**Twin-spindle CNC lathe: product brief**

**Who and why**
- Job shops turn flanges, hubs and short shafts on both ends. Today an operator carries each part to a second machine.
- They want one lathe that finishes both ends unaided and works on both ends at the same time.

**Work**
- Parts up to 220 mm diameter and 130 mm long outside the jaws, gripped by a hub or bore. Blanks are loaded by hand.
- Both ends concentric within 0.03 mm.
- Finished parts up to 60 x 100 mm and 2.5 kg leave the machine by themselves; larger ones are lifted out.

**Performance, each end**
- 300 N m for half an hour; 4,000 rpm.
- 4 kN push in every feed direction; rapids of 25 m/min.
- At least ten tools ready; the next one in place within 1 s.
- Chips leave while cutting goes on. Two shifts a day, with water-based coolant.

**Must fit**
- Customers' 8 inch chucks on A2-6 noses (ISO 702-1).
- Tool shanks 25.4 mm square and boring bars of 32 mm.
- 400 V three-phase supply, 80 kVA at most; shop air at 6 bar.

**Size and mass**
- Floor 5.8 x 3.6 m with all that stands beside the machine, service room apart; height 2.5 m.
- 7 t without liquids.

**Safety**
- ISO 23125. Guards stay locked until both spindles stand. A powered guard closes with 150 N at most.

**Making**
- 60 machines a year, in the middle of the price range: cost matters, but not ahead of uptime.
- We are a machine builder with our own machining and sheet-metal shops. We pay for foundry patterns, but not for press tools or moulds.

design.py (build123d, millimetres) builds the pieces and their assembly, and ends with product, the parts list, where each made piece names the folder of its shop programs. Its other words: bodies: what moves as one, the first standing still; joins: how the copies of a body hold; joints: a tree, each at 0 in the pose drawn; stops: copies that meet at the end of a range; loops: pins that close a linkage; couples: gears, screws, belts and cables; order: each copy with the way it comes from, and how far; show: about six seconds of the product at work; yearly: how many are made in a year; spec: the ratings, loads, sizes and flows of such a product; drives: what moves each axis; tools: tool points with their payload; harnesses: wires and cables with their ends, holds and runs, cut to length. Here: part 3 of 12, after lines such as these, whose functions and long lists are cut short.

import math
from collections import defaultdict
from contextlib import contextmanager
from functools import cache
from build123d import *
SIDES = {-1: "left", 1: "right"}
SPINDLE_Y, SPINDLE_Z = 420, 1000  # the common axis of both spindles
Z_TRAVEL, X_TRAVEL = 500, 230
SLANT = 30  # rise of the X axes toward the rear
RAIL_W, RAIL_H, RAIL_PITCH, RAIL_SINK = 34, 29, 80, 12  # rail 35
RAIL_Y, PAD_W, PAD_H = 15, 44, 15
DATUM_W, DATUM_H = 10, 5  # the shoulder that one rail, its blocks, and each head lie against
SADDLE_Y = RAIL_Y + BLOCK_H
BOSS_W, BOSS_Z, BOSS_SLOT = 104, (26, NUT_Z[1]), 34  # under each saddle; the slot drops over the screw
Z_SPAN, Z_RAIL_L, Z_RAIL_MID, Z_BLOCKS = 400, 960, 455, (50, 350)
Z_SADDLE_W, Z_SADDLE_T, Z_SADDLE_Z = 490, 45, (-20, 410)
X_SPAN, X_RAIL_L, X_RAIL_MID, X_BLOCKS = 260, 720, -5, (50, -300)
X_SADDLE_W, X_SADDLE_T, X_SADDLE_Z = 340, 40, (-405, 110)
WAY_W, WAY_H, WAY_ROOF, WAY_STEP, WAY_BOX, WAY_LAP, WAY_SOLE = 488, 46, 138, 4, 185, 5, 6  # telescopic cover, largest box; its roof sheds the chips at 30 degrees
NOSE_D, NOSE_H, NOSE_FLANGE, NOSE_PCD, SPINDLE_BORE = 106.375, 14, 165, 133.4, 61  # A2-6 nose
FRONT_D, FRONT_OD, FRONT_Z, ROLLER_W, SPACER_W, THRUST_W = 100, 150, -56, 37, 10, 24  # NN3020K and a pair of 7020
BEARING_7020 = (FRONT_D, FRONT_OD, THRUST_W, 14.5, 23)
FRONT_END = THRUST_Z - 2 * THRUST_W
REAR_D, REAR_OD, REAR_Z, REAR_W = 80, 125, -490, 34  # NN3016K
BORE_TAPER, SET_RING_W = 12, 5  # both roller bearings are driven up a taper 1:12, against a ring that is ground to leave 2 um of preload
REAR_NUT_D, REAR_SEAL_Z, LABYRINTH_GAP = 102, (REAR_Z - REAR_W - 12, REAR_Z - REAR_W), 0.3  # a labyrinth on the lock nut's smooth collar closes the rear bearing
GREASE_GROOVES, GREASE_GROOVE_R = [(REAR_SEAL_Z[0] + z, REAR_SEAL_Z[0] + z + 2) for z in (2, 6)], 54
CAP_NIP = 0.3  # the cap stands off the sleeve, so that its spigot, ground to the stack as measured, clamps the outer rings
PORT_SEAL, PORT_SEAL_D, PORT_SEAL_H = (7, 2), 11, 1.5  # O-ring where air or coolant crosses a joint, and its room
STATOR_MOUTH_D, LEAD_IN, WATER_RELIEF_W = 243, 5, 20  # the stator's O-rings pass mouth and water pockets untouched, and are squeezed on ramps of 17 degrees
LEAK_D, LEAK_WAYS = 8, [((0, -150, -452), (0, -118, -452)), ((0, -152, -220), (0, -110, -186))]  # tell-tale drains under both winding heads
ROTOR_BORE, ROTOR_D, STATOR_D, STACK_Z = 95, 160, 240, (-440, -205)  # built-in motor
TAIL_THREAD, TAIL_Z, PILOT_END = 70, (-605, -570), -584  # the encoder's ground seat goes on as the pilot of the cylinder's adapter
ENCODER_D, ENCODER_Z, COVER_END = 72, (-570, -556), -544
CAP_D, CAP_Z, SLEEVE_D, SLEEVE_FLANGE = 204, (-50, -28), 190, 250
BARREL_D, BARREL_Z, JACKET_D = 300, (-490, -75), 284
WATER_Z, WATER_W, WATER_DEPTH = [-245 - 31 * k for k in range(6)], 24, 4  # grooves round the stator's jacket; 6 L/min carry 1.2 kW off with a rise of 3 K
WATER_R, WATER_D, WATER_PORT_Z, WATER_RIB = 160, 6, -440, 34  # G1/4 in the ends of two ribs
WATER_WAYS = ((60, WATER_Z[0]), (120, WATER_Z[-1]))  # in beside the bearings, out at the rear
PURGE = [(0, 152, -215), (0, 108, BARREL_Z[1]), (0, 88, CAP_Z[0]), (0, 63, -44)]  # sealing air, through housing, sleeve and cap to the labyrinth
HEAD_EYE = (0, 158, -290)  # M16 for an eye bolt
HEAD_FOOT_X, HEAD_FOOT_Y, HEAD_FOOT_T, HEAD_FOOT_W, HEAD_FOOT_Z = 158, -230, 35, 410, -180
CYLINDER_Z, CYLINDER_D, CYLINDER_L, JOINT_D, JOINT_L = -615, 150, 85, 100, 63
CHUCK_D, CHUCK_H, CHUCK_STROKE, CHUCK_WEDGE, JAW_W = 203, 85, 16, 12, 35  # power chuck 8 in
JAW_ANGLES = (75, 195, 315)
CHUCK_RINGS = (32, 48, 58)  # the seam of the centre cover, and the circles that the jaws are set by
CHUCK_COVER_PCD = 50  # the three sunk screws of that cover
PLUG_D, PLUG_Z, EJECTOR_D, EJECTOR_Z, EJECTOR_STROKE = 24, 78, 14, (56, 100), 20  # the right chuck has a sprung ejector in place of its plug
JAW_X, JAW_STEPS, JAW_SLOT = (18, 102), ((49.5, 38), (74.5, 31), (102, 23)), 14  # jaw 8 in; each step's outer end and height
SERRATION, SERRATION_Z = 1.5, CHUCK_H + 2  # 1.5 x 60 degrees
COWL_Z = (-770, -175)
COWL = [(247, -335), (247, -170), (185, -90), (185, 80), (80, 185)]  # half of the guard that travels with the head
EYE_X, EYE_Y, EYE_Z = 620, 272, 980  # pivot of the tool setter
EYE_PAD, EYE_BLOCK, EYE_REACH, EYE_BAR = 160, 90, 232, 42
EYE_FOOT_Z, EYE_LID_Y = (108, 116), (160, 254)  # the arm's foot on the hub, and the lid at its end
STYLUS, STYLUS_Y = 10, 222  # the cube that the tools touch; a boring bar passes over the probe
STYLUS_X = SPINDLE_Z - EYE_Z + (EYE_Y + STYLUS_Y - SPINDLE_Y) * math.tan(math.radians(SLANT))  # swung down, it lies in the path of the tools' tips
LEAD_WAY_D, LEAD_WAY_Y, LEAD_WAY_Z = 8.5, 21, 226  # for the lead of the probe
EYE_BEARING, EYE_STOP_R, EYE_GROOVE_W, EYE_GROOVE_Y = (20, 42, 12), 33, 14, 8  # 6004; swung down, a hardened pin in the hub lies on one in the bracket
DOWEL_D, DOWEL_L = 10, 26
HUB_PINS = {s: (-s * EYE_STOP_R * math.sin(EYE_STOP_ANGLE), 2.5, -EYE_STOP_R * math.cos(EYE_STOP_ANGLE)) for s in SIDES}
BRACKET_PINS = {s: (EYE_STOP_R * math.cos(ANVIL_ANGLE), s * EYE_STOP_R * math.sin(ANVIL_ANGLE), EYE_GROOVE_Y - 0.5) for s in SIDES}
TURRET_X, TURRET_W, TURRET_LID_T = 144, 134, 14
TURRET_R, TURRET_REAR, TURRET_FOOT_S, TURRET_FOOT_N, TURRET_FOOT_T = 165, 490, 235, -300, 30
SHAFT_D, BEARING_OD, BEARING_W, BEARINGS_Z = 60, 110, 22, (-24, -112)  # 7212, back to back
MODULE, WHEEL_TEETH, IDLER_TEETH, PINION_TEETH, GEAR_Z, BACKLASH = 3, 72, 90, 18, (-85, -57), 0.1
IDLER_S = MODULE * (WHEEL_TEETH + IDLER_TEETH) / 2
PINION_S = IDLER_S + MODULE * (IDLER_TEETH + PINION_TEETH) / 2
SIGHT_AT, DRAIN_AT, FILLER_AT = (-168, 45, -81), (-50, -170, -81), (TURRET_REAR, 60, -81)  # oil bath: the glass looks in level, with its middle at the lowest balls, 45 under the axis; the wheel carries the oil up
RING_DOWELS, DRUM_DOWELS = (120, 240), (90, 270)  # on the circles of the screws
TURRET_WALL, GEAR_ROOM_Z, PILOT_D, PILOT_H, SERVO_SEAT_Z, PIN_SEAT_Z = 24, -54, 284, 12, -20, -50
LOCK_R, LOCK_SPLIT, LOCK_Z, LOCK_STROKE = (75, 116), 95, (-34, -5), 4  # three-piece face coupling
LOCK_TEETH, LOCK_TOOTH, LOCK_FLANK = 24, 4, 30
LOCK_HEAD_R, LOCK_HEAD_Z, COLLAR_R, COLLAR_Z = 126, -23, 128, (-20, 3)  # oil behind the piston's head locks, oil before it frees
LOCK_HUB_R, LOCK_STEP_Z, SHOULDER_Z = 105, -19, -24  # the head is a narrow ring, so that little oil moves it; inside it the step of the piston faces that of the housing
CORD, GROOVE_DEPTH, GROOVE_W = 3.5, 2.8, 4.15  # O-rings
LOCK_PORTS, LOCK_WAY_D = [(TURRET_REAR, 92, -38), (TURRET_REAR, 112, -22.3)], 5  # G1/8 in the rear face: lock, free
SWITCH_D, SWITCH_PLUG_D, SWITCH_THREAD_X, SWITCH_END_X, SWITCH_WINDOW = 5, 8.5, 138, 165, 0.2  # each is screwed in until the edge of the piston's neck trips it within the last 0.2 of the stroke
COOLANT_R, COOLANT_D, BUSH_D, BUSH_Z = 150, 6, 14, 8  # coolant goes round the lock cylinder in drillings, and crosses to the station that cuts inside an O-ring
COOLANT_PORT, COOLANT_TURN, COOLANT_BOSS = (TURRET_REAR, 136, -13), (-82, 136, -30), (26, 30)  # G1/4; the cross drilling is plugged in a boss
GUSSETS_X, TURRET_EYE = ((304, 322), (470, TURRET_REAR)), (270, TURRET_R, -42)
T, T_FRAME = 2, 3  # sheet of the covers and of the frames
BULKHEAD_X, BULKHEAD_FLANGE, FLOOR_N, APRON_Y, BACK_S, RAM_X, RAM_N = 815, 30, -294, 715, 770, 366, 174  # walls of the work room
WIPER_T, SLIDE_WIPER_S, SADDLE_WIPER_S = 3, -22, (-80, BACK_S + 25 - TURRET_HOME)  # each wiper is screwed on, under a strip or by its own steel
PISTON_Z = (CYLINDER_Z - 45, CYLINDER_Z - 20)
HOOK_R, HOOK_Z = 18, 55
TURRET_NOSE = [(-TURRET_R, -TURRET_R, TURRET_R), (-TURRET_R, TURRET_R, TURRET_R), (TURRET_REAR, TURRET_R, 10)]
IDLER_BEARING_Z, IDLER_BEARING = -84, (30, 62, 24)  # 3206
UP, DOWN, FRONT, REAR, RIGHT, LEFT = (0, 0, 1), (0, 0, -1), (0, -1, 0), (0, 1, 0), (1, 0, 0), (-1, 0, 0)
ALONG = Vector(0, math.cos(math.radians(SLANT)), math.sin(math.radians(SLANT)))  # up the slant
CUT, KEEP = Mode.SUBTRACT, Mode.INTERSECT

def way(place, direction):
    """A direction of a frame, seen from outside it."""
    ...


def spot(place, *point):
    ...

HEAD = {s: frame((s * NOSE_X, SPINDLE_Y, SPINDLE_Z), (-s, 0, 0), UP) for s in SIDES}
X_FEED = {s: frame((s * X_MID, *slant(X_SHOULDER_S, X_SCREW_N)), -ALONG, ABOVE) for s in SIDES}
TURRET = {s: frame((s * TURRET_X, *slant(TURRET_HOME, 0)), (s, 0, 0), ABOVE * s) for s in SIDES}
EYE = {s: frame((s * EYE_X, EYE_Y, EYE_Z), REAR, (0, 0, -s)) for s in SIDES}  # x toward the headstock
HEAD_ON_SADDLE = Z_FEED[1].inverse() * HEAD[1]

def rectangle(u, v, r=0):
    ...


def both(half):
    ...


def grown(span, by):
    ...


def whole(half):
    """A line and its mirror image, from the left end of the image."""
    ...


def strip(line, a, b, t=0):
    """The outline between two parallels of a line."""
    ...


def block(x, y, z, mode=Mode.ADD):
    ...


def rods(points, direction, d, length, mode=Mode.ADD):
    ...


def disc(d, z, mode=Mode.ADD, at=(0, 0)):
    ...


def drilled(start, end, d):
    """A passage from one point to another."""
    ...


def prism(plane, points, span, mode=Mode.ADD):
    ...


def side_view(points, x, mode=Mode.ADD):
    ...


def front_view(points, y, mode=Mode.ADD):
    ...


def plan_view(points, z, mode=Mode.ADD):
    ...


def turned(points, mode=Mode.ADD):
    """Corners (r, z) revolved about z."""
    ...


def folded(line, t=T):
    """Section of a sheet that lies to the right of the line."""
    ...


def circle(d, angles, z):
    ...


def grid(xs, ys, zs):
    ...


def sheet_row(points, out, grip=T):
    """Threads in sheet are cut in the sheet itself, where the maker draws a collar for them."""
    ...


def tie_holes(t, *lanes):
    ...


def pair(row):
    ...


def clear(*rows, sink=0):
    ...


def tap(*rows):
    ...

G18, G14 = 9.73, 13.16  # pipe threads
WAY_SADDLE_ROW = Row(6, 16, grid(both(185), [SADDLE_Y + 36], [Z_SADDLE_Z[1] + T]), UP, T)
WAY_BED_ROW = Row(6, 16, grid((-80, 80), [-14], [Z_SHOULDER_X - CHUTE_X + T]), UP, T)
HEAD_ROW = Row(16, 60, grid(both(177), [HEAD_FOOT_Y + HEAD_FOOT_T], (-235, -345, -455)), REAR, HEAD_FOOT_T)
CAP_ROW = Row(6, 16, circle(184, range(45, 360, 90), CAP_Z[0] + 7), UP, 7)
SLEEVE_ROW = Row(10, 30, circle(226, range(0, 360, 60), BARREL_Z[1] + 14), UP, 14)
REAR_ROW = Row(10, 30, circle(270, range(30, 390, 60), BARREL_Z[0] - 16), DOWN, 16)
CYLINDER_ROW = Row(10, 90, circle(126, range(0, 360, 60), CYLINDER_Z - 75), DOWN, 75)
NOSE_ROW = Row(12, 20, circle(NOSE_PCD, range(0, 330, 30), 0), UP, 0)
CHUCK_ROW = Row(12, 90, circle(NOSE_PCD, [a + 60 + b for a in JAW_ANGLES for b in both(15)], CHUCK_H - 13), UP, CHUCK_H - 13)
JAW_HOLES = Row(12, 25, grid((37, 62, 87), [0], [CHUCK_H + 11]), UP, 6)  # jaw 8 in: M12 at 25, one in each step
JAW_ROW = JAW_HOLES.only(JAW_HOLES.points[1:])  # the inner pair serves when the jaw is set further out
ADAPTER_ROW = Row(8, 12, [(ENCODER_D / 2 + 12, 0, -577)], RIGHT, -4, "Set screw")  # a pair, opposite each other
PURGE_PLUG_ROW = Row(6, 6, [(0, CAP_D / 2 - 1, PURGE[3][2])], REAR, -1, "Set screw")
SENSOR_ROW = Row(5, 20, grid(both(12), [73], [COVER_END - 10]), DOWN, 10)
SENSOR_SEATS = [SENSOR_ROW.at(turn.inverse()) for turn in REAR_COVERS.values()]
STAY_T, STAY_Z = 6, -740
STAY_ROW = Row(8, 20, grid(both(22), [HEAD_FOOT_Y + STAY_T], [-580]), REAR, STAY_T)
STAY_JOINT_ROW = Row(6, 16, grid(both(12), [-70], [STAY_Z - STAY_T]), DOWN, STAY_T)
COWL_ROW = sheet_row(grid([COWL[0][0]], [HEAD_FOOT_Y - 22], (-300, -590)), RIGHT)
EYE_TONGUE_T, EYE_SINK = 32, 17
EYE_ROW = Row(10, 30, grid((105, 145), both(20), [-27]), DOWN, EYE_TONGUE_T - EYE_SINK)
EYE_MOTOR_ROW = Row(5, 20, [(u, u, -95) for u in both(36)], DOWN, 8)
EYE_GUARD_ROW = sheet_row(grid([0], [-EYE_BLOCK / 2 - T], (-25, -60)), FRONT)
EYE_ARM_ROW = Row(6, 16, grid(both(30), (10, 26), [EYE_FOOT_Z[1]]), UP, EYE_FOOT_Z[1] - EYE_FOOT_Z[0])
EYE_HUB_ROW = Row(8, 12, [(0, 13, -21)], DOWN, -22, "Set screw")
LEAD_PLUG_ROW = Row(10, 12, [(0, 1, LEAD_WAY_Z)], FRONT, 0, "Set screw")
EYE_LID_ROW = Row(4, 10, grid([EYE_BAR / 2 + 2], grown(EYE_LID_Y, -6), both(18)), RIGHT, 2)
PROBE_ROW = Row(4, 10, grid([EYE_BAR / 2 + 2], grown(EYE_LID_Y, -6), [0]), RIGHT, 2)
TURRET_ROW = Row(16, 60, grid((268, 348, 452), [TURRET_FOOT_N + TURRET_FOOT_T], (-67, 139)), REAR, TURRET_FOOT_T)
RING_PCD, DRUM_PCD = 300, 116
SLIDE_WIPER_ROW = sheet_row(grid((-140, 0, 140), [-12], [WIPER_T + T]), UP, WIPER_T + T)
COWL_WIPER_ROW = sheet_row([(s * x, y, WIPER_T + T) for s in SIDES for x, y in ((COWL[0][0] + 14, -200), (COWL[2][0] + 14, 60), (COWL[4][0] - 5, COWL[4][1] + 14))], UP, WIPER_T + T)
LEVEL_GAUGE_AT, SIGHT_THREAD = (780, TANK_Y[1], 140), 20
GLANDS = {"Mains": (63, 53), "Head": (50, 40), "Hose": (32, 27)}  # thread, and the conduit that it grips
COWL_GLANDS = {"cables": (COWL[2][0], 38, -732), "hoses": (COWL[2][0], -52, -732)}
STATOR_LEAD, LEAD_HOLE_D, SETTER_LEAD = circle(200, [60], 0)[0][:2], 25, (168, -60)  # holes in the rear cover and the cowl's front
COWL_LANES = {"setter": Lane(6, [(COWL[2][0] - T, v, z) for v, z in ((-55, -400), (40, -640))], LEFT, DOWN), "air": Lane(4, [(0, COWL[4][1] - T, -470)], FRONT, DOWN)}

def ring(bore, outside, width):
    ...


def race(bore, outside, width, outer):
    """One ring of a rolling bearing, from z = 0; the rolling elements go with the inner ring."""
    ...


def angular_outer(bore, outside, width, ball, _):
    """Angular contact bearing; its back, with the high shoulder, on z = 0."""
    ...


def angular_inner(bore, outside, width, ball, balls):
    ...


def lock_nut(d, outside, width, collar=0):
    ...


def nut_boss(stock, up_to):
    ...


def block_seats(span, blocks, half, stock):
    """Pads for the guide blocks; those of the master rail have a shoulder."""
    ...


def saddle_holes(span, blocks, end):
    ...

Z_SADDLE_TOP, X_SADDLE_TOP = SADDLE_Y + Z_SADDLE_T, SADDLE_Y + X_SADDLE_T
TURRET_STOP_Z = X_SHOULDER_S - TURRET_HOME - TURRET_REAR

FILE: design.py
def z_saddle_casting(stock=0):
    half, z, deck = Z_SADDLE_W / 2, grown(Z_SADDLE_Z, stock), Z_SADDLE_TOP - 4
    with BuildPart() as saddle:
        block(both(half + stock), (SADDLE_Y + 4, deck), z)
        front_view(rectangle(both(90), (150, 340), 30), (SADDLE_Y, deck), CUT)
        for rib in ((z[0], Z_SADDLE_Z[0] + 22), BOSS_Z, (Z_SADDLE_Z[1] - 22, z[1])):
            plan_view(whole([(130, 40, 10), (158, SADDLE_Y + 6)]), rib)
        nut_boss(stock, SADDLE_Y)
        block_seats(Z_SPAN, Z_BLOCKS, half, stock)
        for s in SIDES:  # the headstock stands on these
            block((s * 140, s * HEAD_FOOT_W / 2), (deck, Z_SADDLE_TOP + stock), (95, z[1]))
        block((HEAD_FOOT_W / 2 - stock, HEAD_FOOT_W / 2 + DATUM_W), (deck, Z_SADDLE_TOP + DATUM_H + stock), (95, Z_SADDLE_Z[1] - 10))
        block(both(42), (deck, Z_SADDLE_TOP + stock), (z[0], 30))  # for the stay
    return saddle.part


def make_z_saddle():
    with BuildPart() as saddle:
        add(z_saddle_casting())
        saddle_holes(Z_SPAN, Z_BLOCKS, Z_SADDLE_Z[0])
        tap(WAY_SADDLE_ROW, *[row.at(HEAD_ON_SADDLE) for row in (HEAD_ROW, STAY_ROW, *pair(COWL_ROW))])
    return saddle.part


def x_saddle_casting(stock=0):
    half, z = X_SADDLE_W / 2, grown(X_SADDLE_Z, stock)
    with BuildPart() as saddle:
        block(both(half + stock), (SADDLE_Y + 2, X_SADDLE_TOP + stock), z)
        block(both(half + stock), (X_SADDLE_TOP, X_SADDLE_TOP + 8 + stock), (z[0], TURRET_STOP_Z + stock))  # takes the turret's thrust
        plan_view(whole([(60, 40, 10), (88, SADDLE_Y + 4)]), BOSS_Z)
        for x in ((-88, -62), (62, 88)):  # ribs between the blocks
            side_view([(SADDLE_Y + 4, -160), (25, -110, 20), (25, 70, 20), (SADDLE_Y + 4, 105)], x)
        nut_boss(stock, SADDLE_Y)
        block_seats(X_SPAN, X_BLOCKS, half, stock)
    return saddle.part


def make_x_saddle():
    with BuildPart() as saddle:
        add(x_saddle_casting())
        saddle_holes(X_SPAN, X_BLOCKS, X_SADDLE_Z[0])
        tap(TURRET_ROW.at(X_FEED[1].inverse() * TURRET[1]))
    return saddle.part


def make_slide_wiper():
    """On the edge of the sloping floor; its lip reaches down to the X saddle."""
    start, saddle = SLIDE_WIPER_S, TURRET_FOOT_N - FLOOR_N
    with BuildPart() as wiper:
        side_view([(start, 0), (0.2, 0), (2, saddle), (3, saddle), (3, 1), (0, WIPER_T + T), (start, WIPER_T + T)], both(X_SADDLE_W / 2))
        clear(SLIDE_WIPER_ROW)
    return wiper.part


def way_box(k):
    """Box k of the telescopic cover, 0 at the saddle to 3 at the chip chute, drawn pulled out."""
    start = Z_SADDLE_Z[1] + k * (Z_TRAVEL / 3 + WAY_LAP)
    sole = WAY_SOLE

    def section(shrink):
        w, h = WAY_W / 2 - k * WAY_STEP - shrink, sole + WAY_H - k * WAY_STEP - shrink
        return [(-w, sole), (-w, h), (0, h + WAY_ROOF), (w, h), (w, sole)]

    with BuildPart() as cover:
        plan_view(section(0), (start, start + WAY_BOX))
        plan_view(section(T), (start, start + WAY_BOX - T * (k == 3) - 6 * (k < 3)), CUT)
        if k < 3:  # the wiper lies on the next box
            plan_view(section(WAY_STEP - 0.1), (start, start + WAY_BOX), CUT)
        if k > 0:  # its back wall slides on the rails
            back = (start, start + WAY_LAP - 1)
            plan_view([(x, max(y, RAIL_Y + RAIL_H - 6)) for x, y in section(0)], back)
            for x in both(Z_SPAN / 2):
                block(grown([x] * 2, RAIL_W / 2 + 0.1), (sole, RAIL_Y + RAIL_H + 0.05), back, CUT)
        if k == 0:
            plan_view(section(0)[1:-1], (start, start + T))
            block(both(Z_SPAN / 2), (sole + WAY_H, SADDLE_Y + Z_SADDLE_T), (start, start + T))
            clear(WAY_SADDLE_ROW)
        if k == 3:
            block(both(100), (-26, sole), (start + WAY_BOX - T, start + WAY_BOX))
            clear(WAY_BED_ROW)
    return cover.part


def make_way_cover_a():
    return way_box(0)


def make_way_cover_b():
    return way_box(1)


def make_way_cover_c():
    return way_box(2)


def make_way_cover_d():
    return way_box(3)


# ================================================================ headstock
PURGE_OUT = (Vector(PURGE[0]) - Vector(PURGE[1])).normalized()
WATER_PORTS = circle(2 * WATER_R, [angle for angle, _ in WATER_WAYS], WATER_PORT_Z)
STATOR_RELIEFS = [[(STATOR_D / 2 - 1, a - LEAD_IN), (STATOR_D / 2, a - LEAD_IN), (STATOR_MOUTH_D / 2, a), (STATOR_MOUTH_D / 2, b), (STATOR_D / 2, b + LEAD_IN), (STATOR_D / 2 - 1, b + LEAD_IN)]
                  for a, b in [(BARREL_Z[0], STACK_Z[0] - LEAD_IN), *[grown([z] * 2, WATER_RELIEF_W / 2) for _, z in WATER_WAYS]]]


def headstock_casting(stock=0):
    r, jacket, (rear, front) = BARREL_D / 2, JACKET_D / 2, BARREL_Z
    foot = (rear + 6, HEAD_FOOT_Z)
    with BuildPart() as housing:
        turned([(0, front + stock), (r, front + stock), (r, HEAD_FOOT_Z), (jacket, HEAD_FOOT_Z - 12), (jacket, rear + 40), (r, rear + 28), (r, rear - stock), (0, rear - stock)])
        for angle, z in WATER_WAYS:  # a pocket in the bore joins each rib's drilling to its groove
            prism(Plane(Rot(0, 0, angle)), rectangle((jacket - 20, WATER_R + WATER_RIB / 2), both(WATER_RIB / 2), 12), (WATER_PORT_Z, z + 22))
            rods(circle(STATOR_D - 20, [angle], z), circle(2, [angle], 0)[0], WATER_W - 6, WATER_R - STATOR_D / 2 + 15, CUT)
        rods([HEAD_EYE], FRONT, 40, 30)
        rods([PURGE[0]], -PURGE_OUT, 20, 45)
        plan_view(whole([(HEAD_FOOT_W / 2 - 45, HEAD_FOOT_Y + 5), (HEAD_FOOT_W / 2 - 45, HEAD_FOOT_Y + HEAD_FOOT_T - 3), (jacket - 2, HEAD_FOOT_Y + HEAD_FOOT_T - 3, 10), (jacket - 2, 0)]), foot)
        for s in SIDES:  # the feet; the one on +x lies against the saddle's shoulder
            block((s * HEAD_FOOT_X, s * (HEAD_FOOT_W / 2 + stock * (s > 0))), (HEAD_FOOT_Y - stock, HEAD_FOOT_Y + HEAD_FOOT_T + stock), foot)
        block(both(EYE_PAD + stock), (EYE_Z - SPINDLE_Z - 40, EYE_Z - SPINDLE_Z + 40), (-160, -82))  # pads for the tool setter, on both sides so that one casting serves both heads
        for z in ((foot[0] + 22, -341), (-323, foot[1] - 22)):  # the pedestal is hollow, with a rib across
            plan_view([(-118, HEAD_FOOT_Y), (118, HEAD_FOOT_Y), (118, -100, 6), (60, -146, 60), (-60, -146, 60), (-118, -100, 6)], z, CUT)
        disc(SLEEVE_D - 2 * stock, grown(BARREL_Z, stock), CUT)
        disc(STATOR_D - 10, (rear - stock, FRONT_END - 16), CUT)
        disc(STATOR_D - 2 * stock, (rear - stock, STACK_Z[1] - stock), CUT)
    return housing.part


def make_headstock():
    with BuildPart() as housing:
        add(headstock_casting())
        drilled(PURGE[0], Vector(PURGE[1]) - PURGE_OUT * 2, 4)
        rods([PURGE[0]], -PURGE_OUT, G18, 9, CUT)
        for at, (_, z) in zip(WATER_PORTS, WATER_WAYS):
            rods([at], UP, WATER_D, z - WATER_PORT_Z, CUT)
        rods(WATER_PORTS, UP, G14, 13, CUT)
        for relief in STATOR_RELIEFS:
            turned(relief, CUT)
        for leak in LEAK_WAYS:
            drilled(*leak, LEAK_D)
        rods([HEAD_EYE], FRONT, 16, 27, CUT)
        clear(HEAD_ROW)
        tap(SLEEVE_ROW, REAR_ROW, *[EYE_ROW.at(HEAD[s].inverse() * EYE[s]) for s in SIDES])
    return housing.part


NOSE_TAPER = NOSE_H * math.tan(math.radians(7.125))

FRONT_THREAD_Z, REAR_THREAD_Z = (FRONT_END - 24, FRONT_END - 3), (ENCODER_Z[1] + 2, REAR_Z - REAR_W - 3)
BUTTON_AT, BUTTON_D = circle(NOSE_PCD, [330], 0)[0], 19.05
FRONT_TAPER, REAR_TAPER = [[(d / 2 + (w + SET_RING_W) / BORE_TAPER / 2, z + SET_RING_W), (d / 2, z - w)] for d, z, w in ((FRONT_D, FRONT_Z, ROLLER_W), (REAR_D, REAR_Z, REAR_W))]


def make_spindle():
    bore, front, rotor, rear, tail = SPINDLE_BORE / 2, FRONT_D / 2, ROTOR_BORE / 2 + 0.03, REAR_D / 2, TAIL_THREAD / 2  # the thrust pair's seat is js4, so that the nut can push it along; the rotor is shrunk on
    rotor_z, pilot = grown(STACK_Z, 14), ENCODER_D / 2 - 0.005
    with BuildPart() as spindle:
        turned([(bore, NOSE_H - 1), (bore + 1, NOSE_H), (NOSE_D / 2 - NOSE_TAPER, NOSE_H), (NOSE_D / 2, 0), (NOSE_FLANGE / 2 - 1, 0), (NOSE_FLANGE / 2, -1), (NOSE_FLANGE / 2, -25), (60, -25), (60, FRONT_TAPER[0][1]), *FRONT_TAPER,
                (front, FRONT_END + 1), (front - 1.5, FRONT_END + 1), (front - 1.5, FRONT_THREAD_Z[1]), (FRONT_D / 2, FRONT_THREAD_Z[1]), (FRONT_D / 2, FRONT_THREAD_Z[0] + 1.5), (FRONT_D / 2 - 1.5, FRONT_THREAD_Z[0]),
                (FRONT_D / 2 - 1.5, rotor_z[1]), (rotor, rotor_z[1]), (rotor, rotor_z[0]), (45, rotor_z[0] - 8), (45, REAR_TAPER[0][1]), *REAR_TAPER,
                (rear, REAR_THREAD_Z[1] + 4), (rear - 1.5, REAR_THREAD_Z[1] + 4), (rear - 1.5, REAR_THREAD_Z[1]), (REAR_D / 2, REAR_THREAD_Z[1]), (REAR_D / 2, REAR_THREAD_Z[0] + 1.5), (rear - 1.5, REAR_THREAD_Z[0]), (rear - 1.5, ENCODER_Z[1]), (pilot, ENCODER_Z[1]),
                (pilot, PILOT_END + 1), (pilot - 0.5, PILOT_END), (tail - 1.5, PILOT_END), (tail - 1.5, PILOT_END - 3), (tail, PILOT_END - 3), (tail, TAIL_Z[0] + 1.5), (tail - 1.5, TAIL_Z[0]), (bore + 1, TAIL_Z[0]), (bore, TAIL_Z[0] + 1)])
        rods(NOSE_ROW.points, DOWN, NOSE_ROW.d, 25, CUT)
        rods([BUTTON_AT], DOWN, BUTTON_D, 8, CUT)
    return spindle.part


def make_drive_button():
    r = BUTTON_D / 2 + 0.02
    with BuildPart() as button:
        turned([(0, -8), (r - 0.5, -8), (r, -6.5), (r, 4.5), (r - 0.5, 5), (0, 5)])
    return button.part


LABYRINTH_Z, LABYRINTH_D = ((-37, -33), (-46, -42)), 132  # the outer groove drains, the inner one takes the sealing air


def make_labyrinth_cap():
    lip = NOSE_FLANGE / 2 + 0.5  # reaches over the spindle's flange
    with BuildPart() as cap:
        turned([(60.3, CAP_Z[1]), (lip, CAP_Z[1]), (lip, CAP_Z[1] + 8), (CAP_D / 2 - 2, CAP_Z[1] + 8), (CAP_D / 2, CAP_Z[1] + 6), (CAP_D / 2, CAP_Z[0] + CAP_NIP), (FRONT_OD / 2 - 0.02, CAP_Z[0] + CAP_NIP), (FRONT_OD / 2 - 0.02, FRONT_Z + 0.5),
                (FRONT_OD / 2 - 0.5, FRONT_Z), (69, FRONT_Z), (69, FRONT_Z + 2), (60.3, FRONT_Z + 2)])
        for z in LABYRINTH_Z:
            disc(LABYRINTH_D, z, CUT)
        rods([(0, -CAP_D / 2, sum(LABYRINTH_Z[0]) / 2)], REAR, 3.3, CAP_D / 2 - 63, CUT)
        rods([(0, PURGE[2][1], CAP_Z[0])], UP, 4.2, 9, CUT)
        rods([PURGE[2]], UP, PORT_SEAL_D, PORT_SEAL_H, CUT)
        rods([PURGE[3]], REAR, 3.3, CAP_D / 2, CUT)
        tap(PURGE_PLUG_ROW)
        clear(CAP_ROW, sink=24)
    return cap.part


def make_bearing_sleeve():
    r, bore, end = SLEEVE_D / 2 - 0.01, FRONT_OD / 2, FRONT_END - 14
    with BuildPart() as sleeve:
        turned([(bore, CAP_Z[0] - 1.5), (bore + 0.5, CAP_Z[0]), (SLEEVE_FLANGE / 2 - 2, CAP_Z[0]), (SLEEVE_FLANGE / 2, CAP_Z[0] - 2), (SLEEVE_FLANGE / 2, BARREL_Z[1]), (r, BARREL_Z[1]), (r, end + 4), (r - 1.5, end), (69, end), (69, FRONT_END), (bore, FRONT_END)])
        run = (Vector(PURGE[2]) - Vector(PURGE[1])).normalized()
        drilled(Vector(PURGE[1]) - run * 3, Vector(PURGE[2]) + run * 3, 4)
        clear(SLEEVE_ROW, sink=12)
        tap(CAP_ROW)
    return sleeve.part


def make_front_roller_outer():
    return race(FRONT_D, FRONT_OD, ROLLER_W, True)


def tapered_race(bore, outside, width):
    with BuildPart() as inner:
        add(race(bore, outside, width, False))
        turned([(0, 0), (bore / 2, 0), ((bore + width / BORE_TAPER) / 2, width), (0, width)], CUT)
    return inner.part


def make_front_roller_inner():
    return tapered_race(FRONT_D, FRONT_OD, ROLLER_W)


def make_front_thrust_outer():
    return angular_outer(*BEARING_7020)


def make_front_thrust_inner():
    return angular_inner(*BEARING_7020)


def make_rear_roller_outer():
    return race(REAR_D, REAR_OD, REAR_W, True)


def make_rear_roller_inner():
    return tapered_race(REAR_D, REAR_OD, REAR_W)


def make_front_set_ring():
    return ring(2 * FRONT_TAPER[0][0] + 0.1, 118, SET_RING_W)


def make_rear_set_ring():
    return ring(2 * REAR_TAPER[0][0] + 0.1, 90, SET_RING_W)


def make_rear_labyrinth():
    """Pressed in against the outer ring, which takes no thrust; its grooves are packed with grease."""
    (back, front), bore, seat = REAR_SEAL_Z, REAR_NUT_D / 2 + LABYRINTH_GAP, REAR_OD / 2 + 0.02
    with BuildPart() as labyrinth:
        turned([(bore, back), (seat, back), (seat, front - 1), (seat - 0.5, front), (57, front), (57, front - 1), (bore, front - 1)])
        for z in GREASE_GROOVES:
            turned(rectangle((bore - 1, GREASE_GROOVE_R), z), CUT)
    return labyrinth.part


def make_inner_spacer():
    with BuildPart() as spacer:
        turned(rectangle((FRONT_D / 2 + 0.1, 58), (0, SPACER_W)))  # slides over the bearing seat
    return spacer.part


def make_outer_spacer():
    with BuildPart() as spacer:
        turned(rectangle((68, FRONT_OD / 2 - 0.1), (0, SPACER_W)))
    return spacer.part


def make_front_lock_nut():
    return lock_nut(FRONT_D, 124, 22)


def make_rear_lock_nut():
    return lock_nut(REAR_D, REAR_NUT_D, 18, REAR_SEAL_Z[1] - REAR_SEAL_Z[0])


def make_rotor():
    with BuildPart() as rotor:
        disc(ROTOR_D, STACK_Z)
        disc(ROTOR_D - 8, grown(STACK_Z, 14))  # end rings of the cage
        disc(ROTOR_BORE, grown(STACK_Z, 14), CUT)
    return rotor.part


def make_stator():
    with BuildPart() as stator:
        turned(rectangle((ROTOR_D / 2 + 0.5, STATOR_D / 2 + 0.05), STACK_Z))  # shrunk into the warmed housing
        turned(rectangle((ROTOR_D / 2 + 5, STATOR_D / 2 - 9), grown(STACK_Z, 34), 10))  # winding heads
        floor, rim = STATOR_D / 2 - WATER_DEPTH, STATOR_D / 2 + 1
        for z in WATER_Z:
            turned(rectangle((floor, rim), grown([z] * 2, WATER_W / 2)), CUT)
        for k, z in enumerate(zip(WATER_Z, WATER_Z[1:])):  # the water crosses below and above in turn
            block(both(WATER_W), [r * (k % 2 * 2 - 1) for r in (floor - 2, rim)], z, CUT)
        for z in grown(STACK_Z, -14):  # its two O-rings, as squeezed
            turned(rectangle((STATOR_D / 2 - GROOVE_DEPTH, rim), grown([z] * 2, GROOVE_W / 2)), CUT)
            turned(rectangle((STATOR_D / 2 - GROOVE_DEPTH, STATOR_D / 2), grown([z] * 2, CORD / 2), 1.2))
    return stator.part


IDLER_CLIP = (IDLER_BEARING[1], 65, 2)  # bore, groove, thickness


def clip_groove(clip, z):
    """Behind a ring whose face is at z."""
    disc(clip[1], (z - clip[2] - 0.15, z), CUT)


def make_rear_cover():
    face, spigot, bore = BARREL_Z[0], STATOR_MOUTH_D / 2 - 0.02, REAR_OD / 2
    with BuildPart() as cover:
        turned([(45.4, face + 8), (spigot - 1, face + 8), (spigot, face + 6), (spigot, face), (BARREL_D / 2 - 2, face), (BARREL_D / 2 - 2, face - 15), (BARREL_D / 2 - 3, face - 16), (85, face - 16, 3), (85, COVER_END + 1), (84, COVER_END),
                (bore + 1, COVER_END), (bore, COVER_END + 2), (bore, REAR_Z), (57, REAR_Z), (57, REAR_Z + 2), (45.4, REAR_Z + 2)])
        disc(LEAD_HOLE_D, (COVER_END, face + 8), CUT, STATOR_LEAD)
        clear(REAR_ROW)
        tap(*SENSOR_SEATS)
    return cover.part


def make_encoder_ring():
    return ring(ENCODER_D, 110, ENCODER_Z[1] - ENCODER_Z[0])


def make_encoder_head():
    with BuildPart() as sensor:
        block(both(19), (66, 80), (ENCODER_Z[0], COVER_END))
        block(both(8), (55.3, 66), ENCODER_Z)
        clear(SENSOR_ROW, sink=20)
    return sensor.part


def make_cylinder_adapter():
    """Centred on the spindle's ground pilot; its thread only draws it against the encoder ring."""
    tail, flange, front = TAIL_THREAD / 2, CYLINDER_Z + 22, TAIL_Z[1]
    with BuildPart() as adapter:
        turned([(tail, PILOT_END - 2), (ENCODER_D / 2, PILOT_END - 2), (ENCODER_D / 2, front - 1), (ENCODER_D / 2 + 1, front), (51, front), (52, front - 1), (52, flange), (CYLINDER_D / 2 - 1, flange), (CYLINDER_D / 2, flange - 1), (CYLINDER_D / 2, CYLINDER_Z + 1), (CYLINDER_D / 2 - 1, CYLINDER_Z),
                (31, CYLINDER_Z), (30, CYLINDER_Z + 1), (30, TAIL_Z[0] - 4), (tail + 0.5, TAIL_Z[0] - 4), (tail + 0.5, TAIL_Z[0] + 1), (tail, TAIL_Z[0] + 1)])
        rods(circle(126, range(0, 360, 60), CYLINDER_Z), UP, CYLINDER_ROW.d, flange - CYLINDER_Z, CUT)
        tap(*pair(ADAPTER_ROW))
    return adapter.part


def make_chuck_cylinder():
    end = CYLINDER_Z - CYLINDER_L
    with BuildPart() as body:
        disc(CYLINDER_D, (end, CYLINDER_Z))
        disc(59.96, (CYLINDER_Z, CYLINDER_Z + 5))
        disc(45, (end - JOINT_L + 8, end))
        disc(60, (end - 40, end - 25))
        disc(105, (PISTON_Z[0] - CHUCK_STROKE, PISTON_Z[1]), CUT)
        disc(45.1, (PISTON_Z[1], CYLINDER_Z + 5), CUT)
        clear(CYLINDER_ROW, sink=10)
    return body.part


def make_chuck_piston():
    with BuildPart() as piston:
        disc(104.9, PISTON_Z)
        disc(45, (PISTON_Z[1], CYLINDER_Z + 25))
        disc(24, (CYLINDER_Z - 10, CYLINDER_Z + 25), CUT)
    return piston.part


def make_rotary_joint():
    start = CYLINDER_Z - CYLINDER_L - 2
    with BuildPart() as joint:
        disc(JOINT_D, (start - JOINT_L, start))
        block(both(22), (-80, -40), (STAY_Z, STAY_Z + 20))
        disc(70, (start - JOINT_L - 16, start - JOINT_L))
        rods(grid(both(20), [0], [start - JOINT_L - 16]), DOWN, 12, 12)  # switches for chuck open and shut
        disc(45.1, (start - JOINT_L + 9, start), CUT)
        disc(60.1, (start - 38.05, start - 22.95), CUT)
        tap(STAY_JOINT_ROW)
    return joint.part


def make_joint_stay():
    with BuildPart() as stay:
        side_view(folded([(-58, STAY_Z - STAY_T), (HEAD_FOOT_Y, STAY_Z - STAY_T), (HEAD_FOOT_Y, -562)], STAY_T), both(36))
        clear(STAY_ROW, STAY_JOINT_ROW)
    return stay.part


DRAWBAR_ENDS = (24, CYLINDER_Z - 5, CYLINDER_Z + 25), (20, 54, 32)  # thread, tip, shoulder


def make_drawbar():
    (_, rear, piston), (_, front, wedge) = DRAWBAR_ENDS
    with BuildPart() as bar:
        turned([(0, rear), (10, rear), (12, rear + 2), (12, piston - 6), (9.8, piston - 6, 2), (9.8, piston, 2), (15, piston), (15, wedge), (8.2, wedge, 1.6), (8.2, wedge + 4, 1.6), (10, wedge + 4), (10, front - 1.5), (8.5, front), (0, front)])
        for y in ((12, 15), (-15, -12)):  # for a spanner 24
            block(both(15), y, (0, 20), CUT)
    return bar.part


def hook(z, play, neck):
    """The slanted T by which the wedge draws a jaw in, in the plane of the jaw."""
    r = [HOOK_R + (HOOK_Z - v) * math.tan(math.radians(CHUCK_WEDGE)) for v in z]
    return [(r[0] - 4 - play, z[0]), (42 if neck else r[0] + 4 + play, z[0]), (42 if neck else r[1] + 4 + play, z[1]), (r[1] - 4 - play, z[1])]


def jaw_section(play):
    w = JAW_W / 2 + play
    return whole([(w, 58 - play), (w + 6, 58 - play), (w + 6, 68 + play), (w, 68 + play), (w, CHUCK_H + play)])


def make_chuck_body():
    taper = NOSE_H * math.tan(math.radians(7.125))
    with BuildPart() as body:
        turned([(NOSE_D / 2 + 0.01, 0), (CHUCK_D / 2, 0), (CHUCK_D / 2, CHUCK_H - 3), (CHUCK_D / 2 - 3, CHUCK_H), (0, CHUCK_H), (0, 78), (34.05, 78), (34.05, NOSE_H + 1), (NOSE_D / 2 - taper, NOSE_H + 1), (NOSE_D / 2 - taper + 0.01, NOSE_H)])
        for angle in JAW_ANGLES:
            across = Plane(Rot(0, 0, angle) * Plane.YZ.location)
            prism(across, jaw_section(0.03), (34, CHUCK_D / 2), CUT)
            prism(across, rectangle(both(5.2), (39, 78)), (25, 43), CUT)
            nipple = Rot(0, 0, angle + 92) * Pos(CHUCK_D / 2, 0, CHUCK_H / 2)
            rods([nipple.position], way(nipple, LEFT), 12, 7, CUT)
            rods([spot(nipple, -1, 0, 0)], way(nipple, LEFT), 6, 6)  # for grease
        for r in CHUCK_RINGS:
            turned(rectangle((r - 1, r), (CHUCK_H - 1, CHUCK_H)), CUT)
        for at in circle(CHUCK_COVER_PCD, [angle + 60 for angle in JAW_ANGLES], CHUCK_H - 1):
            add(Pos(at) * ring(7, 8, 1), mode=CUT)
            rods([at], UP, 3, 1, CUT)
        rods(circle(NOSE_PCD, [330], 0), UP, 19.4, 6.5, CUT)
        disc(PLUG_D, (PLUG_Z, CHUCK_H), CUT)
        clear(CHUCK_ROW, sink=13)
    return body.part


def make_chuck_wedge():
    z = (32, 78)
    with BuildPart() as wedge:
        disc(68, z)
        for angle in JAW_ANGLES:
            jaw = Plane(Rot(0, 0, angle) * Plane.XZ.location)
            prism(jaw, hook(z, 0.05, False), both(10.1), CUT)
            prism(jaw, hook(z, 0, True), both(5.1), CUT)
        disc(DRAWBAR_ENDS[1][0], (z[0], 56), CUT)
        disc(EJECTOR_D + 1, z, CUT)
    return wedge.part


def make_chuck_plug():
    with BuildPart() as plug:
        disc(PLUG_D, (PLUG_Z + 0.5, CHUCK_H))
        plan_view([p[:2] for p in circle(11.5, range(0, 360, 60), 0)], (CHUCK_H - 4, CHUCK_H), CUT)
    return plug.part


def make_ejector():
    """The part presses the plunger in at the handover; when the jaws open, it pushes the part out past their tips."""
    rear, front = EJECTOR_Z
    with BuildPart() as case:
        disc(EJECTOR_D, EJECTOR_Z)
        disc(PLUG_D, (PLUG_Z + 0.5, CHUCK_H))
        plan_view([p[:2] for p in circle(27.7, range(45, 405, 60), 0)], (CHUCK_H, front))
        disc(11.1, (rear + 2, front - 8), CUT)
        disc(8.1, (front - 8, front), CUT)
    return case.part


def make_ejector_plunger():
    collar, head = EJECTOR_Z[1] - 8, EJECTOR_Z[1] + EJECTOR_STROKE
    with BuildPart() as plunger:
        turned([(0, collar - 6), (5.5, collar - 6), (5.5, collar), (4, collar), (4, head), (13, head), (13, head + 3), (0, head + 3)])
    return plunger.part


def serrate(up):
    """Grooves 1.5 x 60 degrees across a jaw: they point up into the top jaw, and down into the master jaw."""
    depth = up * SERRATION / 2 / math.tan(math.radians(30))
    start = JAW_X[0] - SERRATION * (1 if up > 0 else 0.5)
    zigzag = [(start + k * SERRATION / 2, SERRATION_Z + depth * (k % 2 - 0.5)) for k in range(2 * round((JAW_X[1] - JAW_X[0]) / SERRATION) + 5)]
    front_view([*zigzag, (zigzag[-1][0], SERRATION_Z - 3 * up), (start, SERRATION_Z - 3 * up)], both(JAW_W / 2), CUT)


def make_master_jaw():
    x = (39, CHUCK_D / 2 - 2)
    with BuildPart() as jaw:
        side_view(jaw_section(0), x)
        block(x, both(JAW_W / 2), (CHUCK_H, SERRATION_Z + 0.5))
        serrate(-1)
        block((50, x[1]), both(JAW_SLOT / 2 - 0.02), (CHUCK_H, CHUCK_H + 5))  # the T-nut
        front_view(hook((40, 70), 0, False), both(10))
        front_view(hook((40, 70), 0, True), both(5))
        tap(JAW_ROW)
    return jaw.part


def make_top_jaw():
    sole, half = SERRATION_Z - 0.5, JAW_W / 2
    with BuildPart() as jaw:
        plan_view([(JAW_X[0], -4), (JAW_X[0] + 10, -half), (JAW_X[1], -half), (JAW_X[1], half), (JAW_X[0] + 10, half), (JAW_X[0], 4)], (sole, CHUCK_H + JAW_STEPS[0][1]))
        for (x, top), (_, height) in zip(JAW_STEPS, JAW_STEPS[1:]):
            block((x, JAW_X[1]), both(half), (CHUCK_H + height, CHUCK_H + top), CUT)
        serrate(1)
        block(JAW_X, both(JAW_SLOT / 2), (sole, CHUCK_H + 6), CUT)
        clear(JAW_HOLES, sink=30)
    return jaw.part


def make_cowl():
    """It has its holes on both sides, and serves either head."""
    with BuildPart() as cowl:
        plan_view(folded(whole(COWL)), (COWL_Z[0], COWL_Z[1] - T))
        rods(COWL_GLANDS.values(), LEFT, GLANDS["Head"][0] + 0.5, 2 * COWL[2][0], CUT)
        clear(*pair(COWL_ROW))
        tie_holes(T, COWL_LANES["air"], *[COWL_LANES["setter"].side(s) for s in SIDES])
    return cowl.part


def make_cowl_front():
    r = BARREL_D / 2 + 1
    with BuildPart() as plate:
        plan_view([(x, max(y, HEAD_FOOT_Y + 1)) for x, y in whole(COWL)], (COWL_Z[1] - T, COWL_Z[1]))
        plan_view(whole([(r, HEAD_FOOT_Y), (r, r, r)]), COWL_Z, CUT)
        for s in SIDES:
            disc(18, COWL_Z, CUT, (s * SETTER_LEAD[0], SETTER_LEAD[1]))
    return plate.part


def round_the_cowl(gap, z):
    with BuildPart() as arch:
        plan_view(strip(whole([(COWL[0][0], HEAD_FOOT_Y), *COWL[1:]]), -22, -gap, T), z)
        clear(COWL_WIPER_ROW)
    return arch.part


def make_cowl_wiper():
    return round_the_cowl(0.1, (0, WIPER_T))


def make_cowl_wiper_strip():
    return round_the_cowl(5, (WIPER_T, WIPER_T + T))


# ---------------------------------------------------------------- tool setter
def make_setter_bracket():
    half, pad = EYE_BLOCK / 2, SPINDLE_Y - EYE_PAD - EYE_Y
    with BuildPart() as bracket:
        block(both(half), both(half), (-87, 0))
        plan_view([(u, hand * v, r) for hand in SIDES for u, v, r in [(0, half, 0), (half, half, 0), (half, 36, 8.5), (165, 36, 0)][::-hand]], (pad - EYE_TONGUE_T, pad))
        disc(EYE_BEARING[0] + 2, (-87, 0), CUT)
        disc(EYE_BEARING[1], (-EYE_BEARING[2], 0), CUT)
        disc(EYE_BEARING[1] - 6, (-EYE_BEARING[2] - 1, 0), CUT)
        rods(BRACKET_PINS.values(), DOWN, DOWEL_D, DOWEL_L, CUT)  # one for each head
        clear(EYE_ROW, sink=EYE_SINK)
        tap(EYE_MOTOR_ROW, EYE_GUARD_ROW, EYE_GUARD_ROW.side(1, -1))
    return bracket.part


def make_setter_motor():
    with BuildPart() as case:
        plan_view([(-43, -43, 7), (43, -43, 42), (43, 43, 7), (-43, 43, 42)], (-95, -87))  # flange with two lugs
        turned([(0, -172), (35, -172), (38, -169), (38, -95), (0, -95)])
        disc(20.1, (-140, -87), CUT)
        disc(30.1, (-130.05, -119.95), CUT)
        clear(EYE_MOTOR_ROW)
    return case.part


def make_setter_shaft():
    with BuildPart() as shaft:
        disc(EYE_BEARING[0] - 0.01, (-138, 33))
        disc(30, (-130, -120))
        for y in ((9, 10), (-10, -9)):
            block(both(10), y, (8, 33), CUT)
        disc(LEAD_WAY_D, (-138, 26), CUT)  # the probe's lead goes through it
        rods([(0, -10, LEAD_WAY_Y)], REAR, LEAD_WAY_D, 20, CUT)
    return shaft.part


def make_setter_bearing_outer():
    return race(*EYE_BEARING, True)


def make_setter_bearing_inner():
    return race(*EYE_BEARING, False)


def make_setter_hub():
    """Like the arm, in the machine's directions about the pivot."""
    with BuildPart() as hub:
        front_view(whole([(43, -43, 43), (43, 12, 30), (38, 30, 30), (38, EYE_FOOT_Z[0])]), (2, 34))
        rods([(0, 2, 0)], REAR, EYE_BEARING[0], 32, CUT)
        add(Rot(-90, 0, 0) * ring(*grown([2 * EYE_STOP_R] * 2, EYE_GROOVE_W), EYE_GROOVE_Y), mode=CUT)
        rods(HUB_PINS.values(), REAR, DOWEL_D, DOWEL_L, CUT)  # one for each head
        rods([(0, LEAD_WAY_Y, 0)], UP, LEAD_WAY_D, EYE_FOOT_Z[0], CUT)
        tap(EYE_ARM_ROW, EYE_HUB_ROW)
    return hub.part


ARM_TOP, ARM_END = EYE_REACH + EYE_BAR / 2 + 6, EYE_LID_Y[1] + 2
ARM_OUTLINE = [(1, EYE_FOOT_Z[0]), (1, ARM_TOP - 24), (150, ARM_TOP), (ARM_END, ARM_TOP), (ARM_END, ARM_TOP - EYE_BAR - 12), (150, ARM_TOP - EYE_BAR - 12), (41, ARM_TOP - EYE_BAR - 20, 9), (41, EYE_FOOT_Z[0])]
PROBE_ROOM = rectangle(grown([STYLUS_Y] * 2, 19), (EYE_REACH - 12, EYE_REACH + 12), 5.5)


def make_setter_arm():
    with BuildPart() as arm:
        block(both(38), (1, 41), EYE_FOOT_Z)
        side_view(ARM_OUTLINE, both(EYE_BAR / 2))
        side_view(PROBE_ROOM, both(EYE_BAR / 2), CUT)
        drilled((0, LEAD_WAY_Y, EYE_FOOT_Z[0]), (0, LEAD_WAY_Y, LEAD_WAY_Z + 4), LEAD_WAY_D)
        drilled((0, 0, LEAD_WAY_Z), (0, STYLUS_Y - 15, LEAD_WAY_Z), LEAD_WAY_D)
        tap(LEAD_PLUG_ROW)
        clear(EYE_ARM_ROW)
        tap(*pair(EYE_LID_ROW.at(Pos(0, 0, EYE_REACH))), *pair(PROBE_ROW.at(Pos(0, 0, EYE_REACH))))
    return arm.part


def make_setter_lid():
    with BuildPart() as lid:
        side_view(rectangle(EYE_LID_Y, both(24), 3), (EYE_BAR / 2, EYE_BAR / 2 + 2))
        clear(EYE_LID_ROW)
    return lid.part


def make_setter_probe():
    with BuildPart() as probe:
        side_view(rectangle(EYE_LID_Y, both(24), 3), (EYE_BAR / 2, EYE_BAR / 2 + 2))
        rods([(-10, STYLUS_Y, 0)], RIGHT, 22, 40)
        rods([(0, STYLUS_Y, 0)], RIGHT, 5, STYLUS_X)
        with Locations(Pos(STYLUS_X, STYLUS_Y, 0) * Rot(0, 0, -SLANT)):
            Box(STYLUS, STYLUS, STYLUS)
        clear(PROBE_ROW)
    return probe.part


def make_setter_guard():
    half = EYE_BLOCK / 2 + T
    with BuildPart() as guard:  # open at its sides and screwed from above
        front_view(folded([(-half - 3, -35), (-half - 3, half), (70, half), (168, 100)]), both(39.5))
        clear(sheet_row(grid([0], both(17.5), [half]), UP))
    return guard.part


# ================================================================ turret
def gear(teeth, z, phase=0):
    """Involute spur teeth of 20 degrees, the first on +x."""
    pitch, pressure = MODULE * teeth / 2, math.radians(20)
    base, root, tip = pitch * math.cos(pressure), pitch - 1.25 * MODULE, pitch + MODULE

    def flank(r, k, hand):
        roll = math.acos(min(base / r, 1))
        half = (math.pi * MODULE - BACKLASH) / 4 / pitch + math.tan(pressure) - pressure - math.tan(roll) + roll
        angle = 2 * math.pi * (k + phase) / teeth + hand * half
        return Vector(r * math.cos(angle), r * math.sin(angle))

    edges = []
    for k in range(teeth):
        for hand in (-1, 1):
            edges.append(Edge.make_three_point_arc(*[flank(r, k, hand) for r in (max(base, root), pitch, tip)]))
            if base > root:
                edges.append(Edge.make_line(flank(root, k, hand), flank(base, k, hand)))
        edges += [Edge.make_line(flank(tip, k, -1), flank(tip, k, 1)), Edge.make_line(flank(root, k, 1), flank(root, k + 1, -1))]
    extrude(Plane.XY.offset(z[0]) * Face(Wire(edges)), z[1] - z[0], dir=UP)


def tooth_gap(r, up, stock=0):
    """Corners (x, y, z) of the two ends of a gap on +x; its flanks pass through the axis at half the teeth's height."""
    middle, lean = LOCK_Z[1] / 2, math.tan(math.radians(LOCK_FLANK))
    z = (LOCK_Z[1], LOCK_Z[1] + LOCK_TOOTH) if up else (0, -LOCK_TOOTH)
    return [[(x, hand * (x * math.tan(math.pi / LOCK_TEETH / 2) + 0.01 - stock + (v - middle) * lean * (1 if up else -1)), v) for hand, v in ((-1, z[0]), (1, z[0]), (1, z[1]), (-1, z[1]))] for x in grown(r, 1)]


def face_teeth(r, up):
    """Teeth of the face coupling; they point up from the piston and down from the rings."""
    turned(rectangle(r, (LOCK_Z[1], LOCK_Z[1] + LOCK_TOOTH) if up else (-LOCK_TOOTH, 0)))
    with PolarLocations(0, LOCK_TEETH, 180 / LOCK_TEETH * up):
        add(Solid.make_loft([Wire.make_polygon(end) for end in tooth_gap(r, up)], ruled=True), mode=CUT)


HOUSING_Z, FOOT_TOP = (TURRET_LID_T - TURRET_W, 0), TURRET_FOOT_N + TURRET_FOOT_T
FOOT_Z = (-TURRET_W, X_SADDLE_W - TURRET_W)
LAND_Z, RELIEF_R, RELIEF_Z = LOCK_Z[0] - LOCK_STROKE, 116, LOCK_Z[0] - LOCK_STROKE - 2
CYLINDER_SECTION = [(LOCK_R[0] - 1, 0), (LOCK_R[0] - 1, SHOULDER_Z), (LOCK_HUB_R - 0.8, SHOULDER_Z), (LOCK_HUB_R, SHOULDER_Z - 2), (LOCK_HUB_R, LAND_Z), (RELIEF_R, LAND_Z), (RELIEF_R, RELIEF_Z), (LOCK_HEAD_R, RELIEF_Z),
                    (LOCK_HEAD_R, COLLAR_Z[0] - 2), (LOCK_HEAD_R + 0.7, COLLAR_Z[0]), (COLLAR_R, COLLAR_Z[0]), (COLLAR_R, -3), (COLLAR_R + 1, 0)]  # with lead-ins for the seals
SERVO_RECESS = rectangle(grown([PINION_S] * 2, 71), both(71), 12)
SWITCH_CHANNEL, SWITCH_FLOOR = rectangle((SWITCH_END_X, PINION_S - 60), both(17), 6), -14
RING_PINS = circle(RING_PCD, RING_DOWELS, -DOWEL_L / 2)
OIL_PORTS = [(SIGHT_AT, (ALONG.Y, -ALONG.Z, 0), SIGHT_THREAD, 1), (DRAIN_AT, REAR, G14, 1.337), (FILLER_AT, LEFT, G14, 1.337)]  # mouth, way in, thread and pitch
OIL_PORT_L = 42
BUSH_AT = (-COOLANT_R, 0)
CROSS_END = Vector(*BUSH_AT, COOLANT_TURN[2])
CROSS_WAY = (CROSS_END - Vector(COOLANT_TURN)).normalized()
CROSS_MOUTH = Vector(COOLANT_TURN) - CROSS_WAY * COOLANT_BOSS[1]

def turret_housing_casting(stock=0):
    """The right one."""
    (lid, face), room = HOUSING_Z, PILOT_D / 2
    with BuildPart() as housing:
        plan_view([*TURRET_NOSE[:2], (TURRET_REAR + stock, TURRET_R), (TURRET_REAR + stock, FOOT_TOP), (TURRET_FOOT_S, FOOT_TOP), (135, -TURRET_R, 30)], (lid - stock, face))
        plan_view([*TURRET_NOSE[:2], (TURRET_R + 5, TURRET_R), (TURRET_R + 5, -TURRET_R)], (face - 1, face + stock))
        block((TURRET_FOOT_S, TURRET_REAR + stock), (TURRET_FOOT_N - stock, FOOT_TOP), FOOT_Z)
        for x in GUSSETS_X:
            side_view([(FOOT_TOP, face), (-85, face), (-85, 15), (FOOT_TOP + 15, FOOT_Z[1] - 12), (FOOT_TOP, FOOT_Z[1] - 12)], (x[0], x[1] + stock * (x[1] == TURRET_REAR)))
        for window in ([(TURRET_FOOT_S + 16, FOOT_TOP), (GUSSETS_X[0][0], FOOT_TOP), (GUSSETS_X[0][0], -TURRET_R - 3, 8), (172, -TURRET_R - 3, 8)], rectangle((GUSSETS_X[0][1], GUSSETS_X[1][0]), (FOOT_TOP, -TURRET_R - 3), 5)):
            plan_view(window, (lid - stock, face), CUT)  # for the inner foot screws
        block(GUSSETS_X[0], (FOOT_TOP, -TURRET_R - 1), (-TURRET_W, lid))  # shuts the ram guard under the lid
        for (at, inward, _, _), d in zip(OIL_PORTS, (40, 30)):
            rods([Vector(at) - Vector(inward) * stock], inward, d, TURRET_WALL + stock)
        rods([CROSS_MOUTH - CROSS_WAY * stock], CROSS_WAY, COOLANT_BOSS[0], 1.6 * COOLANT_BOSS[1] + stock)
        plan_view([(-room, -room, room), (-room, room, room), (TURRET_REAR - TURRET_WALL, room, 20), (TURRET_REAR - TURRET_WALL, -room, 20)], (lid + PILOT_H, GEAR_ROOM_Z), CUT)
        for x, d in ((0, PILOT_D - 2 * stock), (IDLER_S, PILOT_D + 2), (PINION_S, 100)):
            disc(d, (lid - stock, lid + PILOT_H), CUT, (x, 0))
        disc(BEARING_OD - 12, (GEAR_ROOM_Z, face + stock), CUT)
        turned(rectangle((LOCK_R[0] + stock, LOCK_HEAD_R - stock), (SHOULDER_Z + stock, face + stock)), CUT)
        disc(70, (GEAR_ROOM_Z, face), CUT, (PINION_S, 0))
    return housing.part


def lock_ways():
    """Each passage for oil or coolant: its start, its end and its diameter."""
    return [(port, (math.sqrt((LOCK_HEAD_R - 4) ** 2 - port[1] ** 2), *port[1:]), LOCK_WAY_D) for port in LOCK_PORTS] + [(COOLANT_PORT, COOLANT_TURN, COOLANT_D), (CROSS_MOUTH, CROSS_END, COOLANT_D - 0.5)]


def oil_ports(s):
    return [(*[Vector(x, s * y, z) for x, y, z in (at, inward)], d, pitch) for at, inward, d, pitch in OIL_PORTS]


def cross_port(s):
    return *[Vector(x, s * y, z) for x, y, z in (CROSS_MOUTH, CROSS_WAY)], G14, 1.337
